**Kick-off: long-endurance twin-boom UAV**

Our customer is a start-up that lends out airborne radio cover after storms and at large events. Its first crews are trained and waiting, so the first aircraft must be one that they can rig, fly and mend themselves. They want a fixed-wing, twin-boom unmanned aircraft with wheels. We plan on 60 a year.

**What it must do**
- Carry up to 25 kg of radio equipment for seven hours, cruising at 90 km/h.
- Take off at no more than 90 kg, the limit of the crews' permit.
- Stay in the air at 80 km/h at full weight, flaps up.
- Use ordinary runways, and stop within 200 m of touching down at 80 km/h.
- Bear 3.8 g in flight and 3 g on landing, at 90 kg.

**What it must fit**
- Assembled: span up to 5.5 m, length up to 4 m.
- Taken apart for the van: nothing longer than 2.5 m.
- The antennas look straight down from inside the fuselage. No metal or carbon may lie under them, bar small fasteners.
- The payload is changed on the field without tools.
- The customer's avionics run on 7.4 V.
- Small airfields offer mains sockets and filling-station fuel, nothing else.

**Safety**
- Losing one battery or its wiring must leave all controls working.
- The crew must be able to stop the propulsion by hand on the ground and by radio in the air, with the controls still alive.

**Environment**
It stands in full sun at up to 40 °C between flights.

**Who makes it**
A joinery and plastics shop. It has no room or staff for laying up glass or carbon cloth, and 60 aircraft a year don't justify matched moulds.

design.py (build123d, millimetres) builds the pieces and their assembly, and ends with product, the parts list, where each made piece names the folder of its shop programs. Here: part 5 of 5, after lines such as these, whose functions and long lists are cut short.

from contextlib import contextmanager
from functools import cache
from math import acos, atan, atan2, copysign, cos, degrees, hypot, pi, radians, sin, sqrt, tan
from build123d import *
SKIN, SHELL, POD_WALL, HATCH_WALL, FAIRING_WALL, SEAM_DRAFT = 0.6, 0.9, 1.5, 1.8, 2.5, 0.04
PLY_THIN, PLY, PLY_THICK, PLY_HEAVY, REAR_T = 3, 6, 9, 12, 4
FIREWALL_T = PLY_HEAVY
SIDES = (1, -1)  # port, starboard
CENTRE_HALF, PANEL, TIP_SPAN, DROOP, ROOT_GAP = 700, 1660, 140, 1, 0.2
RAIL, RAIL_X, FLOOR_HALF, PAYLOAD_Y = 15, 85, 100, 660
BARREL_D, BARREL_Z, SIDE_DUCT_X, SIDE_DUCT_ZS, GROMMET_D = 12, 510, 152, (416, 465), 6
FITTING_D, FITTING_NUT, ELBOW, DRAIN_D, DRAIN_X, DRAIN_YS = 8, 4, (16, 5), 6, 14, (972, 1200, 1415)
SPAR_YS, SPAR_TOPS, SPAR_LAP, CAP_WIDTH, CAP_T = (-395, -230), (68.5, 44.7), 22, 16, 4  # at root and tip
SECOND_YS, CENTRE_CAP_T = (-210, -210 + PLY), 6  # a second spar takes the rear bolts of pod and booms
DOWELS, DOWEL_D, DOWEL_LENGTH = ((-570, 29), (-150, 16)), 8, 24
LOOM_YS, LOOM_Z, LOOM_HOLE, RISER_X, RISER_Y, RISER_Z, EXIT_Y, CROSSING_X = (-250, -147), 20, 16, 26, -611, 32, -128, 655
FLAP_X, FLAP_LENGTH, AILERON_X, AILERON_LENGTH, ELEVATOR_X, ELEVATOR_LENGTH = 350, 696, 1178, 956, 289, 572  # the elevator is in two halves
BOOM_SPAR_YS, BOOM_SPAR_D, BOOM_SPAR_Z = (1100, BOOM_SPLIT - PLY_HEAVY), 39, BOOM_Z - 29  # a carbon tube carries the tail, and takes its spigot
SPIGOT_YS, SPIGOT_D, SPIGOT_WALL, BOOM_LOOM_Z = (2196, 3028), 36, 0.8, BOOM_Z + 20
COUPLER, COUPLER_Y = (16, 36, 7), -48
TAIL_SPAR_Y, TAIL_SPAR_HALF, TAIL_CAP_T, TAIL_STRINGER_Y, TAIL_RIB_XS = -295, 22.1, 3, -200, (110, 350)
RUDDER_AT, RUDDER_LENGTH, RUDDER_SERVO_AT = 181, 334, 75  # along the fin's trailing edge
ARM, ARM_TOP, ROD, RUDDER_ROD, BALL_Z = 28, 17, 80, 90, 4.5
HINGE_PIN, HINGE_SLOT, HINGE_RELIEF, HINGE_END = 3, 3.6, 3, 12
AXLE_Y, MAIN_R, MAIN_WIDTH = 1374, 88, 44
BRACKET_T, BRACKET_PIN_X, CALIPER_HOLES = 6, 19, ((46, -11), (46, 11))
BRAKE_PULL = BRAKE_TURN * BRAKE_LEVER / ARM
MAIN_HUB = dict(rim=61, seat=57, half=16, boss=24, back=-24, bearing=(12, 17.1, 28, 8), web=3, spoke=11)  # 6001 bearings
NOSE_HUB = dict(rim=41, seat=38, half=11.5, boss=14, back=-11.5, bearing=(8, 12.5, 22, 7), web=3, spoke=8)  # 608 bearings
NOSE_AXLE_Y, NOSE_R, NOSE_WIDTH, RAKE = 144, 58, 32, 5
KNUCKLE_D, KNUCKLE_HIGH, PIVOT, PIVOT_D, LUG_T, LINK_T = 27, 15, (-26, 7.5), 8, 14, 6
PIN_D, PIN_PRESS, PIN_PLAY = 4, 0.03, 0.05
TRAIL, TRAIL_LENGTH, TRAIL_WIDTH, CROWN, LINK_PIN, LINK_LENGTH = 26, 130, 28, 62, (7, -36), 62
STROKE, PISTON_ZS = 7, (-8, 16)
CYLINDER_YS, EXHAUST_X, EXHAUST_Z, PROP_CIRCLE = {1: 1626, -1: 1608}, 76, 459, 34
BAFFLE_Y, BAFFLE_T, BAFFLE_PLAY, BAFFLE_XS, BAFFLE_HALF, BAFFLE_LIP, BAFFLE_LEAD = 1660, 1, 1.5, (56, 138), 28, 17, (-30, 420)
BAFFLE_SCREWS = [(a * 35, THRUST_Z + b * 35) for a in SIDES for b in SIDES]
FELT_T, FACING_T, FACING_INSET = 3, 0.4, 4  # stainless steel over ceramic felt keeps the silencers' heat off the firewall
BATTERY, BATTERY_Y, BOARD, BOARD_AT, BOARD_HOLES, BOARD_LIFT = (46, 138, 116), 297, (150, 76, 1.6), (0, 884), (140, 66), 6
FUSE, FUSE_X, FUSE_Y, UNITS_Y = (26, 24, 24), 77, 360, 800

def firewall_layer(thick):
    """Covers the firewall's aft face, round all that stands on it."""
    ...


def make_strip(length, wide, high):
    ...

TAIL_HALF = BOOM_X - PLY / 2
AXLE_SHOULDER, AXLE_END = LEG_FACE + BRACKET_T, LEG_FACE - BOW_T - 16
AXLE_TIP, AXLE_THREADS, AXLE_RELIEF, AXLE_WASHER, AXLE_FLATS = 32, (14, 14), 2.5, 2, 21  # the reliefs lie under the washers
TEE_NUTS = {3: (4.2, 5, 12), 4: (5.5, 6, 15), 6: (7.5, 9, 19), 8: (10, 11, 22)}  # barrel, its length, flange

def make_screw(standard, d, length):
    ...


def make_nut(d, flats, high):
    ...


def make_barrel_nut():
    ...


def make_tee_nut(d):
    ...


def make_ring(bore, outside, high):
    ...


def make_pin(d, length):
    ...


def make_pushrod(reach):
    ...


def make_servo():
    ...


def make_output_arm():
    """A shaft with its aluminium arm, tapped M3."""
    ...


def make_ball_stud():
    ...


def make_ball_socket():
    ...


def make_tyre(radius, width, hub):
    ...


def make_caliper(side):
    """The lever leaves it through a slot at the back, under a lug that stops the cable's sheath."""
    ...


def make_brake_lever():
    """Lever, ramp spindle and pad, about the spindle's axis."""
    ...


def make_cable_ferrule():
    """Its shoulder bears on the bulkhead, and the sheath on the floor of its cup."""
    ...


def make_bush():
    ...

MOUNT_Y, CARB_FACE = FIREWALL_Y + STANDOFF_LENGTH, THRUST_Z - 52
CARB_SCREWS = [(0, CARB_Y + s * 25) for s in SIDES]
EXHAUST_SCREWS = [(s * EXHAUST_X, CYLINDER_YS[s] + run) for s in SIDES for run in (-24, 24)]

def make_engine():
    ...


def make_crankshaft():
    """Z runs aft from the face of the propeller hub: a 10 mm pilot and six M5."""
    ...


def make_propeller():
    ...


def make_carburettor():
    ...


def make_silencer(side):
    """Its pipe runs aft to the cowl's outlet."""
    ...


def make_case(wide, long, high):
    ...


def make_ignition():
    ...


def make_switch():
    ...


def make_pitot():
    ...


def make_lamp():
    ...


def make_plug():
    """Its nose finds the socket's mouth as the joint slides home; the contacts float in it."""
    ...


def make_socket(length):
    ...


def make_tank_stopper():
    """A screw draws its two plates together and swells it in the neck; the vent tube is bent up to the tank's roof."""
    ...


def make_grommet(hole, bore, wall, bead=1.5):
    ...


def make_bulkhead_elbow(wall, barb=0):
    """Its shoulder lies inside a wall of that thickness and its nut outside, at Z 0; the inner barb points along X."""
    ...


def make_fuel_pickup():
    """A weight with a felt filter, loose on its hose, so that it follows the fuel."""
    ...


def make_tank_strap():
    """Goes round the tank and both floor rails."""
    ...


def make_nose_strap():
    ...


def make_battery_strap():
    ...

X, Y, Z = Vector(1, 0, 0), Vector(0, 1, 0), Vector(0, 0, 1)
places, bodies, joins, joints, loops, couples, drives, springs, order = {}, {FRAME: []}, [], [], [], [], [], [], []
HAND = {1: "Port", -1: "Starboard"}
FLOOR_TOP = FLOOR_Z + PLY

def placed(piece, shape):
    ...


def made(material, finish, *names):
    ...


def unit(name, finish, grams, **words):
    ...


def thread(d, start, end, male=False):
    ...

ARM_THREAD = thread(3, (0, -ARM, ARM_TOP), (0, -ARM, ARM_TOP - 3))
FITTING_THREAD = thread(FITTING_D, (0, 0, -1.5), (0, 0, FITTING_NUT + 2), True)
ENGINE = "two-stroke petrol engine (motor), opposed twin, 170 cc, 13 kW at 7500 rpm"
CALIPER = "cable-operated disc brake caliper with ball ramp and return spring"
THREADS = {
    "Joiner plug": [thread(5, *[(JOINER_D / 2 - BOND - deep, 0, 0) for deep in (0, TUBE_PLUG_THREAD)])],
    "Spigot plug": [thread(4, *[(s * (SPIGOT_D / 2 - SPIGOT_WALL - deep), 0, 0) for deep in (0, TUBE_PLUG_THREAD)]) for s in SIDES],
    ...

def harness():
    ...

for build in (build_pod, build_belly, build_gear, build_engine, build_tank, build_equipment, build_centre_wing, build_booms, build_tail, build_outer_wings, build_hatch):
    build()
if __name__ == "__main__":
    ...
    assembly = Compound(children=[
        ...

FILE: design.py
        *placed("Barrel nut", make_barrel_nut()),  # Barrel nut
        *placed("Fitting nut", make_nut(FITTING_D, 13, FITTING_NUT)),  # Fitting nut
        *placed("Washer M6", make_ring(6.4, 12, 1.6)),  # Washer M6
        *placed("Axle washer", make_ring(10.1, 16, AXLE_WASHER)),  # Axle washer
        *placed("Pin 4x20", make_pin(PIN_D, 20)),  # Pin 4x20
        *placed("Pin 4x30", make_pin(PIN_D, 30)),  # Pin 4x30
        *placed("Pushrod", make_pushrod(ROD)),  # Pushrod
        *placed("Rudder pushrod", make_pushrod(RUDDER_ROD)),  # Rudder pushrod
        *placed("Main bearing inner", make_ring(12, 17.1, 8)),  # Main bearing inner
        *placed("Main bearing outer", make_ring(17.3, 28, 8)),  # Main bearing outer
        *placed("Nose bearing inner", make_ring(8, 12.5, 7)),  # Nose bearing inner
        *placed("Nose bearing outer", make_ring(12.7, 22, 7)),  # Nose bearing outer
        *placed("Small servo", make_servo()),  # Small servo
        *placed("Small servo arm", make_output_arm()),  # Small servo arm
        *placed("Medium servo", make_servo()),  # Medium servo
        *placed("Medium servo arm", make_output_arm()),  # Medium servo arm
        *placed("Large servo", make_servo()),  # Large servo
        *placed("Large servo arm", make_output_arm()),  # Large servo arm
        *placed("Ball stud", make_ball_stud()),  # Ball stud
        *placed("Ball socket", make_ball_socket()),  # Ball socket
        *placed("Flap hinge pin", make_pin(HINGE_PIN, FLAP_LENGTH)),  # Flap hinge pin
        *placed("Aileron hinge pin", make_pin(HINGE_PIN, AILERON_LENGTH)),  # Aileron hinge pin
        *placed("Elevator hinge pin", make_pin(HINGE_PIN, ELEVATOR_LENGTH)),  # Elevator hinge pin
        *placed("Rudder hinge pin", make_pin(HINGE_PIN, RUDDER_LENGTH)),  # Rudder hinge pin
        *placed("Wing dowel", make_pin(DOWEL_D, DOWEL_LENGTH)),  # Wing dowel
        *placed("Centre spar cap", make_strip(2 * CENTRE_HALF, PLY_HEAVY, CENTRE_CAP_T)),  # Centre spar cap
        *placed("Second spar cap", make_strip(2 * CENTRE_HALF, PLY, CENTRE_CAP_T)),  # Second spar cap
        *placed("Tail spar cap", make_strip(2 * TAIL_HALF, PLY, TAIL_CAP_T)),  # Tail spar cap

        *placed("Panel spar cap", make_strip(PANEL, CAP_WIDTH, CAP_T)),  # Panel spar cap
        *placed("Main tyre", make_tyre(MAIN_R, MAIN_WIDTH, MAIN_HUB)),  # Main tyre
        *placed("Nose tyre", make_tyre(NOSE_R, NOSE_WIDTH, NOSE_HUB)),  # Nose tyre
        *placed("Port caliper", make_caliper(1)),  # Port caliper
        *placed("Starboard caliper", make_caliper(-1)),  # Starboard caliper
        *placed("Brake lever", make_brake_lever()),  # Brake lever
        *placed("Cable ferrule", make_cable_ferrule()),  # Cable ferrule
        *placed("Steering bush", make_bush()),  # Steering bush
        *placed("Engine", make_engine()),  # Engine
        *placed("Crankshaft", make_crankshaft()),  # Crankshaft
        *placed("Carburettor", make_carburettor()),  # Carburettor
        *placed("Throttle lever", make_output_arm()),  # Throttle lever
        *placed("Port silencer", make_silencer(1)),  # Port silencer
        *placed("Starboard silencer", make_silencer(-1)),  # Starboard silencer
        *placed("Ignition", make_ignition()),  # Ignition
        *placed("Propeller", make_propeller()),  # Propeller
        *placed("Battery", make_case(*BATTERY)),  # Battery
        *placed("Autopilot", make_case(50, 82, 17)),  # Autopilot
        *placed("Damper pad", make_case(44, 70, 5)),  # Damper pad
        *placed("Satellite receiver", make_case(54, 54, 15)),  # Satellite receiver
        *placed("Radio receiver", make_case(36, 60, 14)),  # Radio receiver
        *placed("Kill switch", make_case(22, 42, 9)),  # Kill switch
        *placed("Airspeed sensor", make_case(20, 30, 12)),  # Airspeed sensor
        *placed("Pitot tube", make_pitot()),  # Pitot tube
        *placed("Switch", make_switch()),  # Switch
        *placed("Switch nut", make_nut(12, 15, 2.5)),  # Switch nut
        *placed("Port light", make_lamp()),  # Port light
        *placed("Starboard light", make_lamp()),  # Starboard light
        *placed("Board spacer", make_ring(3.2, 7, BOARD_LIFT)),  # Board spacer
        *placed("Loom socket", make_socket(PLY)),  # Loom socket
        *placed("Boom socket", make_socket(PLY_HEAVY)),  # Boom socket
        *placed("Loom plug", make_plug()),  # Loom plug
        *placed("Boom spar", make_ring(SPIGOT_D + 0.2, BOOM_SPAR_D, BOOM_SPAR_YS[1] - BOOM_SPAR_YS[0])),  # Boom spar
        *placed("Loom coupler", make_case(*COUPLER)),  # Loom coupler
        *placed("Servo fuse", make_case(*FUSE)),  # Servo fuse
        *placed("Ignition fuse", make_case(*FUSE)),  # Ignition fuse
        *placed("Loom grommet", make_grommet(LOOM_HOLE, 12, SKIN)),  # Loom grommet
        *placed("Belly grommet", make_grommet(LOOM_HOLE, 12, POD_WALL)),  # Belly grommet
        *placed("Baffle grommet", make_grommet(GROMMET_D, 3.2, BAFFLE_T)),  # Baffle grommet
        *placed("Firewall grommet", make_grommet(GROMMET_D, 3.2, FIREWALL_T)),  # Firewall grommet
        *placed("Firewall union", make_bulkhead_elbow(FIREWALL_T, 8)),  # Firewall union
        *placed("Filler valve", make_bulkhead_elbow(POD_WALL + 0.05)),  # Filler valve
        *placed("Vent fitting", make_bulkhead_elbow(POD_WALL + 0.3)),  # Vent fitting
        *placed("Tie screw", make_screw("TAPPING", 2.9, 9.5)),  # Tie screw
        *placed("Tee nut M3", make_tee_nut(3)),  # Tee nut M3
        *placed("Washer M8", make_ring(8.4, 16, 1.6)),  # Washer M8
        *placed("Large washer", make_ring(6.4, 18, 1.6)),  # Large washer
        *placed("Pin 4x28", make_pin(PIN_D, TRAIL_WIDTH)),  # Pin 4x28
        *placed("Pin 8x28", make_pin(PIVOT_D, TRAIL_WIDTH)),  # Pin 8x28
        *placed("Tank stopper", make_tank_stopper()),  # Tank stopper
        *placed("Firewall felt", firewall_layer(FELT_T)),  # Firewall felt
        *placed("Fuel pickup", make_fuel_pickup()),  # Fuel pickup
        *placed("Tank strap", make_tank_strap()),  # Tank strap
        *placed("Battery strap", make_battery_strap()),  # Battery strap
        *placed("Nose strap", make_nose_strap()),  # Nose strap
    ])

    pieces = {
        **made("phenolic laminate", "white paint", "Centre upper skin", "Centre lower skin", "Port upper skin", "Port lower skin", "Starboard upper skin",
               "Starboard lower skin", "Port outer fin shell", "Port inner fin shell", "Starboard outer fin shell", "Starboard inner fin shell", "Tail upper skin",
               "Tail lower skin", "Flap", "Aileron", "Elevator", "Port rudder", "Starboard rudder"),
        **made("PET", "white paint", "Port pod half", "Starboard pod half", "Hatch"),
        **made("copolyester", "white paint", "Left boom shell", "Right boom shell", "Port outer cone half", "Port inner cone half", "Starboard outer cone half",
               "Starboard inner cone half"),
        **made("phenolic laminate", "white plastic", "Seam strip", "Cone seam strip"),
        **made("PPSU", "white plastic", "Port cowl half", "Starboard cowl half"),
        **made("PA12", "white paint", "Wing fairing", "Port wing tip", "Starboard wing tip", "Port fin tip",
               "Starboard fin tip", "Port tail skid", "Starboard tail skid", "Servo cover"),
        **made("plywood", "plywood", "Nose frame", "Front bay frame", "Rear bay frame", "Wing frame", "Firewall", "Throttle plate", "Wing saddle", "Tank shelf",
               "Nose plate", "Hatch sill", "Hatch rim", "Equipment tray", "Payload floor", "Pod rib", "Sleeve rib", "Boom rib", "Joint rib", "Panel rib A", "Panel rib B",
               "Panel rib C", "Panel rib D", "Panel rib E", "Panel rib F", "Panel rib G", "Panel rib H", "Centre spar", "Centre rear spar", "Panel spar",
               "Panel rear spar", "Boom deck", "Boom former", "Joint former", "Tail keel", "Fin spar", "Lower fin rib", "Upper fin rib", "Rudder post", "Tail rib",
               "Tail end rib", "Tail spar", "Tail rear spar", "Control rib", "Servo frame", "Lower nose plate", "Boom yoke", "Tail former", "Front bolt frame",
               "Gear frame", "Rear bolt frame", "Pod keel", "Sill splice", "Middle rib", "Bay rib", "Second spar", "Fin frame", "Front root rib", "Rear root rib",
               "Ventral spar", "Web doubler"),
        **made("beech", "beech", "Bearer", "Front hard point", "Rear hard point"),
        **made("spruce", "spruce", "Floor rail", "Centre stringer", "Panel stringer", "Tail stringer", "Centre nose strip", "Panel nose strip", "Tail nose strip",
               "Fin nose strip", "Ventral nose strip", "Ventral trailing strip"),
        **made("phenolic laminate", "white paint", "Hinge bracket"),
        **made("phenolic laminate", "dark grey plastic", "Horn", "Hatch dog", "Cowl tie"),
        **made("HDPE", "#d9b84a plastic", "Fuel tank"),
        **made("foam", "black rubber", "Tank pad"),
        **made("rubber NBR", "black rubber", "Gear pad"),
        **made("aluminium 7075-T6", "#dfe2e8 paint", "Gear bow"),
        **made("aluminium 7075-T6", "aluminium", "Boom spigot", "Trailing arm", "Strut link"),
        **made("aluminium 5052-H32", "aluminium", "Baffle"),
        **made("aluminium 6061-T6", "aluminium", "Joiner sleeve", "Main hub", "Nose hub", "Main spacer", "Nose spacer", "Caliper bracket",
               "Steering sleeve", "Tiller", "Thrust collar", "Spring plug", "Engine standoff", "Propeller washer", "Joiner plug", "Spigot plug", "Gear spacer"),
        **made("stainless steel 304", "stainless steel", "Latch", "Latch post", "Latch spring", "Brake disc", "Firewall facing"),
        # Tube and bar are bought quenched and tempered, with 650 MPa of yield; the fork is bent soft and hardened
        **made("alloy steel 42CrMo4", "zinc steel", "Strut tube", "Knuckle", "Nose fork", "Stub axle"),
        **made("phosphor bronze", "bronze", "Strut piston"),
        **made("FR4", "green plastic", "Power board"),
        "Servo screw": {"bought": "TAPPING 2.9x9.5"},
        "Tapping screw": {"bought": "TAPPING 2.9x13"},
        "Latch screw": {"bought": "TAPPING 2.9x19"},
        "Tie screw": {"bought": "TAPPING 2.9x9.5"},
        "Cover screw": {"bought": "TAPPING 2.2x9.5"},
        "Screw M3x16": {"bought": "ISO4762 M3x16"},
        "Screw M5x14": {"bought": "ISO4762 M5x14"},
        "Screw M5x16": {"bought": "ISO4762 M5x16"},
        "Screw M5x40": {"bought": "ISO4762 M5x40"},
        "Screw M5x70": {"bought": "ISO4762 M5x70"},
        "Screw M6x25": {"bought": "ISO4762 M6x25"},
        "Screw M6x40": {"bought": "ISO4762 M6x40"},
        "Screw M6x70": {"bought": "ISO4762 M6x70"},
        "Screw M6x100": {"bought": "ISO4762 M6x100"},
        "Screw M8x45": {"bought": "ISO4762 M8x45"},
        "Button screw M4x10": {"bought": "ISO7380 M4x10"},
        "Button screw M4x12": {"bought": "ISO7380 M4x12"},
        "Button screw M4x16": {"bought": "ISO7380 M4x16"},
        "Button screw M4x30": {"bought": "ISO7380 M4x30"},
        "Button screw M5x12": {"bought": "ISO7380 M5x12"},
        "Button screw M8x60": {"bought": "ISO7380 M8x60"},
        "Hex bolt M6x20": {"bought": "ISO4017 M6x20"},
        "Jam nut": {"bought": "ISO4032 M3"},
        "Locknut M3": {"bought": "ISO10511 M3"},
        "Locknut M8": {"bought": "ISO7040 M8"},
        "Locknut M10": {"bought": "ISO7040 M10"},
        "Tee nut M3": unit("tee nut M3", "zinc steel", 1, threads=[thread(3, (0, 0, 1.2), (0, 0, -TEE_NUTS[3][1]))]),
        "Tee nut M4": unit("tee nut M4", "zinc steel", 2, threads=[thread(4, (0, 0, 1.2), (0, 0, -TEE_NUTS[4][1]))]),
        "Tee nut M6": unit("tee nut M6", "zinc steel", 4, threads=[thread(6, (0, 0, 1.2), (0, 0, -TEE_NUTS[6][1]))]),
        "Tee nut M8": unit("tee nut M8", "zinc steel", 6, threads=[thread(8, (0, 0, 1.2), (0, 0, -TEE_NUTS[8][1]))]),
        "Washer M6": {"bought": "ISO7089 M6"},
        "Washer M8": {"bought": "ISO7089 M8"},
        "Large washer": unit("large washer ISO 7093, 6.4 x 18 x 1.6", "zinc steel", 3),
        "Axle washer": unit("shim ring DIN 988, 10 x 16 x 2", "steel", 2),
        "Barrel nut": unit("barrel nut M6, 12 x 12", "zinc steel", 8, threads=[thread(6, *[(0, s * BARREL_D / 2, 0) for s in SIDES])]),
        "Fitting nut": {"bought": "ISO4035 M8"},
        "Strut spring": unit("stack of 68 disc springs DIN 2093 A 16, 16 x 8.2 x 0.9, nested in pairs", "blackened steel", 71),
        "Pin 4x20": {"bought": "ISO2338 4x20"},
        "Pin 4x28": {"bought": "ISO2338 4x28"},
        "Pin 8x28": {"bought": "ISO2338 8x28"},
        "Pin 4x30": {"bought": "ISO2338 4x30"},
        "Pushrod": {"bought": "ROD M3x60"},
        "Rudder pushrod": {"bought": "ROD M3x70"},
        "Main bearing inner": {"bought": "BEARING 6001"},
        "Main bearing outer": {"bought": "BEARING 6001"},
        "Nose bearing inner": {"bought": "BEARING 608"},
        "Nose bearing outer": {"bought": "BEARING 608"},
        "Small servo": unit("standard digital servo 7.4 V 2.0 N m with aluminium arm", "black plastic", 62),
        "Small servo arm": unit("standard digital servo 7.4 V 2.0 N m with aluminium arm", "aluminium", 5, threads=[ARM_THREAD]),
        "Medium servo": unit("standard digital servo 7.4 V 3.1 N m with aluminium arm", "black plastic", 70),
        "Medium servo arm": unit("standard digital servo 7.4 V 3.1 N m with aluminium arm", "aluminium", 5, threads=[ARM_THREAD]),
        "Large servo": unit("standard digital servo 7.4 V 4.9 N m with aluminium arm", "black plastic", 78),
        "Large servo arm": unit("standard digital servo 7.4 V 4.9 N m with aluminium arm", "aluminium", 5, threads=[ARM_THREAD]),
        "Ball stud": unit("ball link M3", "steel", 1, threads=[thread(3, (0, 0, 0), (0, 0, -7), True)]),
        "Ball socket": unit("ball link M3", "black plastic", 1, threads=[thread(3, (18, 0, 0), (8, 0, 0))]),
        "Flap hinge pin": unit("pultruded carbon rod 3 x 696", "black plastic", 8),
        "Aileron hinge pin": unit("pultruded carbon rod 3 x 956", "black plastic", 11),
        "Elevator hinge pin": unit("pultruded carbon rod 3 x 572", "black plastic", 6),
        "Rudder hinge pin": unit("pultruded carbon rod 3 x 334", "black plastic", 4),
        "Wing dowel": unit("pultruded carbon rod 8 x 24", "black plastic", 2),
        "Centre spar cap": unit("pultruded carbon strip 12 x 6 x 1400", "black plastic", 156),
        "Second spar cap": unit("pultruded carbon strip 6 x 6 x 1400", "black plastic", 78),
        "Tail spar cap": unit("pultruded carbon strip 6 x 3 x 1224", "black plastic", 34),
        "Panel spar cap": unit("pultruded carbon strip 16 x 4 x 1660", "black plastic", 165),
        "Main tyre": unit("foam-filled rubber tyre 176 x 44", "black rubber", 260, material="rubber"),
        "Nose tyre": unit("foam-filled rubber tyre 116 x 32", "black rubber", 90, material="rubber"),
        **{f"{hand} caliper": unit(CALIPER, "aluminium", 55, threads=[thread(4, (x, y, AXLE_SHOULDER), (x, y, AXLE_SHOULDER + 10)) for x, y in CALIPER_HOLES]) for hand in HAND.values()},
        "Brake lever": unit(CALIPER, "blackened steel", 16),
        "Cable ferrule": unit("stepped ferrule for 4 mm Bowden sheath", "brass", 3),
        "Steering bush": unit("flanged plain bush 20 x 23 x 16.5", "dark grey plastic", 3, material="acetal (POM)"),
        "Engine": unit(ENGINE, "aluminium", 2600, threads=[thread(5, (x, y, z), (x, y, z + 12)) for spots, z in ((EXHAUST_SCREWS, EXHAUST_Z), (CARB_SCREWS, CARB_FACE)) for x, y in spots]
                       + [thread(4, (x, BAFFLE_Y, z), (x, BAFFLE_Y - 12, z)) for x, z in BAFFLE_SCREWS]),
        "Crankshaft": unit(ENGINE, "steel", 780, threads=[thread(5, at.position, at.position - Z * 14) for at in PolarLocations(PROP_CIRCLE / 2, 6).local_locations]),
        "Carburettor": unit("diaphragm carburettor with throttle valve", "aluminium", 140),
        "Throttle lever": unit("diaphragm carburettor with throttle valve", "steel", 10, threads=[ARM_THREAD]),
        "Port silencer": unit("rear-exit silencer for a 170 cc twin, left", "aluminium", 195),
        "Starboard silencer": unit("rear-exit silencer for a 170 cc twin, right", "aluminium", 195),
        "Ignition": unit("twin CDI ignition module 7.4 V 1 A", "aluminium", 190),
        "Propeller": unit("carbon pusher propeller 32 x 10", "white paint", 380),
        "Battery": unit("LiPo pack 2S 7.4 V 32000 mAh with protection board and thermistor", "#28469b plastic", 1400),
        "Autopilot": unit("autopilot with IMU, barometer and 7.4 V power module", "#e0701c plastic", 75),
        "Damper pad": unit("self-adhesive damping foam 44 x 70 x 5", "black rubber", 3, material="foam"),
        "Satellite receiver": unit("GNSS receiver with compass 5 V", "black plastic", 40),
        "Radio receiver": unit("control and telemetry radio 5 V", "black plastic", 35),
        "Kill switch": unit("optical ignition kill switch 7.4 V 5 A", "#b02020 plastic", 15),
        "Airspeed sensor": unit("differential pressure sensor 5 V", "black plastic", 10),
        "Pitot tube": unit("pitot-static tube with mast", "aluminium", 18),
        "Switch": unit("toggle switch, one pole, 60 A at 12 V, M12 bush", "chrome", 30, threads=[thread(12, (0, 0, -1.5), (0, 0, 6), True)]),
        "Switch nut": unit("panel nut M12x0.75", "chrome", 2, threads=[thread(12, (0, 0, 0), (0, 0, 2.5))]),
        "Port light": {"bought": "LED 5", "finish": "#d02020 plastic"},
        "Starboard light": {"bought": "LED 5", "finish": "#20b040 plastic"},
        "Board spacer": unit("nylon spacer 3.2 x 7 x 6", "white plastic", 0.2),
        "Loom socket": unit("keyed round socket, 5 poles, 12 A", "black plastic", 8),
        "Boom socket": unit("keyed round socket, 5 poles, 12 A, long", "black plastic", 10),
        "Loom plug": unit("keyed round plug, 5 poles, 12 A", "black plastic", 8),
        "Boom spar": unit("roll-wrapped carbon sleeve tube 36.2 x 39 x 1288", "black plastic", 330),
        "Wing joiner": unit("roll-wrapped carbon tube 34 x 40 x 800", "black plastic", 432),
        "Loom coupler": unit("latched in-line plug and socket, 4 poles, 12 A", "black plastic", 9),
        "Servo fuse": unit("bolt-down MIDI fuse 60 A in a holder with XT60 socket", "black plastic", 18),
        "Ignition fuse": unit("blade fuse 5 A in a holder with XT60 socket", "black plastic", 18),
        "Loom grommet": unit("cable grommet 16 x 12 x 0.6", "black rubber", 1, material="rubber EPDM"),
        "Belly grommet": unit("cable grommet 16 x 12 x 1.5", "black rubber", 1, material="rubber NBR"),
        "Baffle grommet": unit("cable grommet 6 x 3 x 1", "black rubber", 0.2, material="rubber FKM"),
        "Firewall grommet": unit("cable grommet 6 x 3 x 12", "black rubber", 0.7, material="rubber FKM"),
        "Firewall felt": unit("ceramic felt 3 mm, cut to the firewall", "white fabric", 27),
        "Firewall union": unit("bulkhead elbow M8 for 3 mm fuel hose", "brass", 12, threads=[FITTING_THREAD]),
        "Filler valve": unit("self-closing fuel filler valve, bulkhead elbow M8 for 3 mm hose", "aluminium", 4, threads=[FITTING_THREAD]),
        "Vent fitting": unit("fuel vent, bulkhead elbow M8 for 3 mm hose", "aluminium", 3, threads=[FITTING_THREAD]),
        "Tank stopper": unit("screw-expanded petrol tank stopper 22 with feed, fill and vent tubes", "black rubber", 22, material="rubber FKM"),
        "Fuel pickup": unit("felt-filter clunk weight for 3 mm fuel hose", "brass", 16),
        "Tank strap": unit("hook-and-loop webbing strap 25 x 1050", "black fabric", 22, material="fabric"),
        "Battery strap": unit("hook-and-loop webbing strap 25 x 600", "black fabric", 12, material="fabric"),
        "Nose strap": unit("hook-and-loop webbing strap 25 x 700", "black fabric", 14, material="fabric"),
        "Fin servo cover": {"folder": "servo_cover", "material": "PA12", "finish": "dark grey paint"},
    }
    for name, threads in THREADS.items():
        pieces[name]["threads"] = threads

    product = {
        "name": "Skyeye 5000 twin-boom fixed-wing UAV",
        "yearly": 60,
        "pieces": pieces,
        "bodies": bodies,
        "joins": joins,
        "joints": joints,
        "loops": loops,
        "couples": couples,
        "drives": drives,
        "stops": [{"joint": "nose spring", "at": at, "between": ["Pin 4x20-1", "Strut tube-1"]} for at in (0, STROKE)],
        "springs": springs,
        "rolls": {"along": [0, -1, 0], "wheels": [["port wheel", "Main tyre-1"], ["starboard wheel", "Main tyre-2"], ["nose wheel", "Nose tyre-1"]]},
        "tools": [{"on": "Payload floor-1", "at": [0, PAYLOAD_Y, FLOOR_TOP], "payload_kg": 25}],
        "carries": [{"on": ["Payload floor-1"], "newtons": 245}, {"on": ["Tank shelf-1"], "newtons": 206}],
        "cables": harness(),
        "order": order,
        "show": [
            {"move": {"port aileron": 20, "starboard aileron": -20, "port elevator": 25, "starboard elevator": 25, "port rudder": 25, "starboard rudder": -25, "steering": -30, "port brake servo": BRAKE_PULL, "starboard brake servo": BRAKE_PULL}, "seconds": 1},
            {"move": {"port aileron": -20, "starboard aileron": 20, "port elevator": -25, "starboard elevator": -25, "port rudder": -25, "starboard rudder": 25, "steering": 30}, "seconds": 1.2},
            {"move": {"port aileron": 0, "starboard aileron": 0, "port elevator": 0, "starboard elevator": 0, "port rudder": 0, "starboard rudder": 0, "steering": 0, "port flap": 35, "starboard flap": 35, "throttle": -30, "propeller": 720, "port brake servo": 0, "starboard brake servo": 0}, "seconds": 1.3},
            {"move": {"throttle": 37, "propeller": 5400, "roll": 2000, "port elevator": -15, "starboard elevator": -15, "port flap": 15, "starboard flap": 15}, "seconds": 3, "light": True},
        ],
        "spec": {"size": [5000, 3500, None], "grams": 41040, "volts": 7.4, "run_hours": 7},
    }
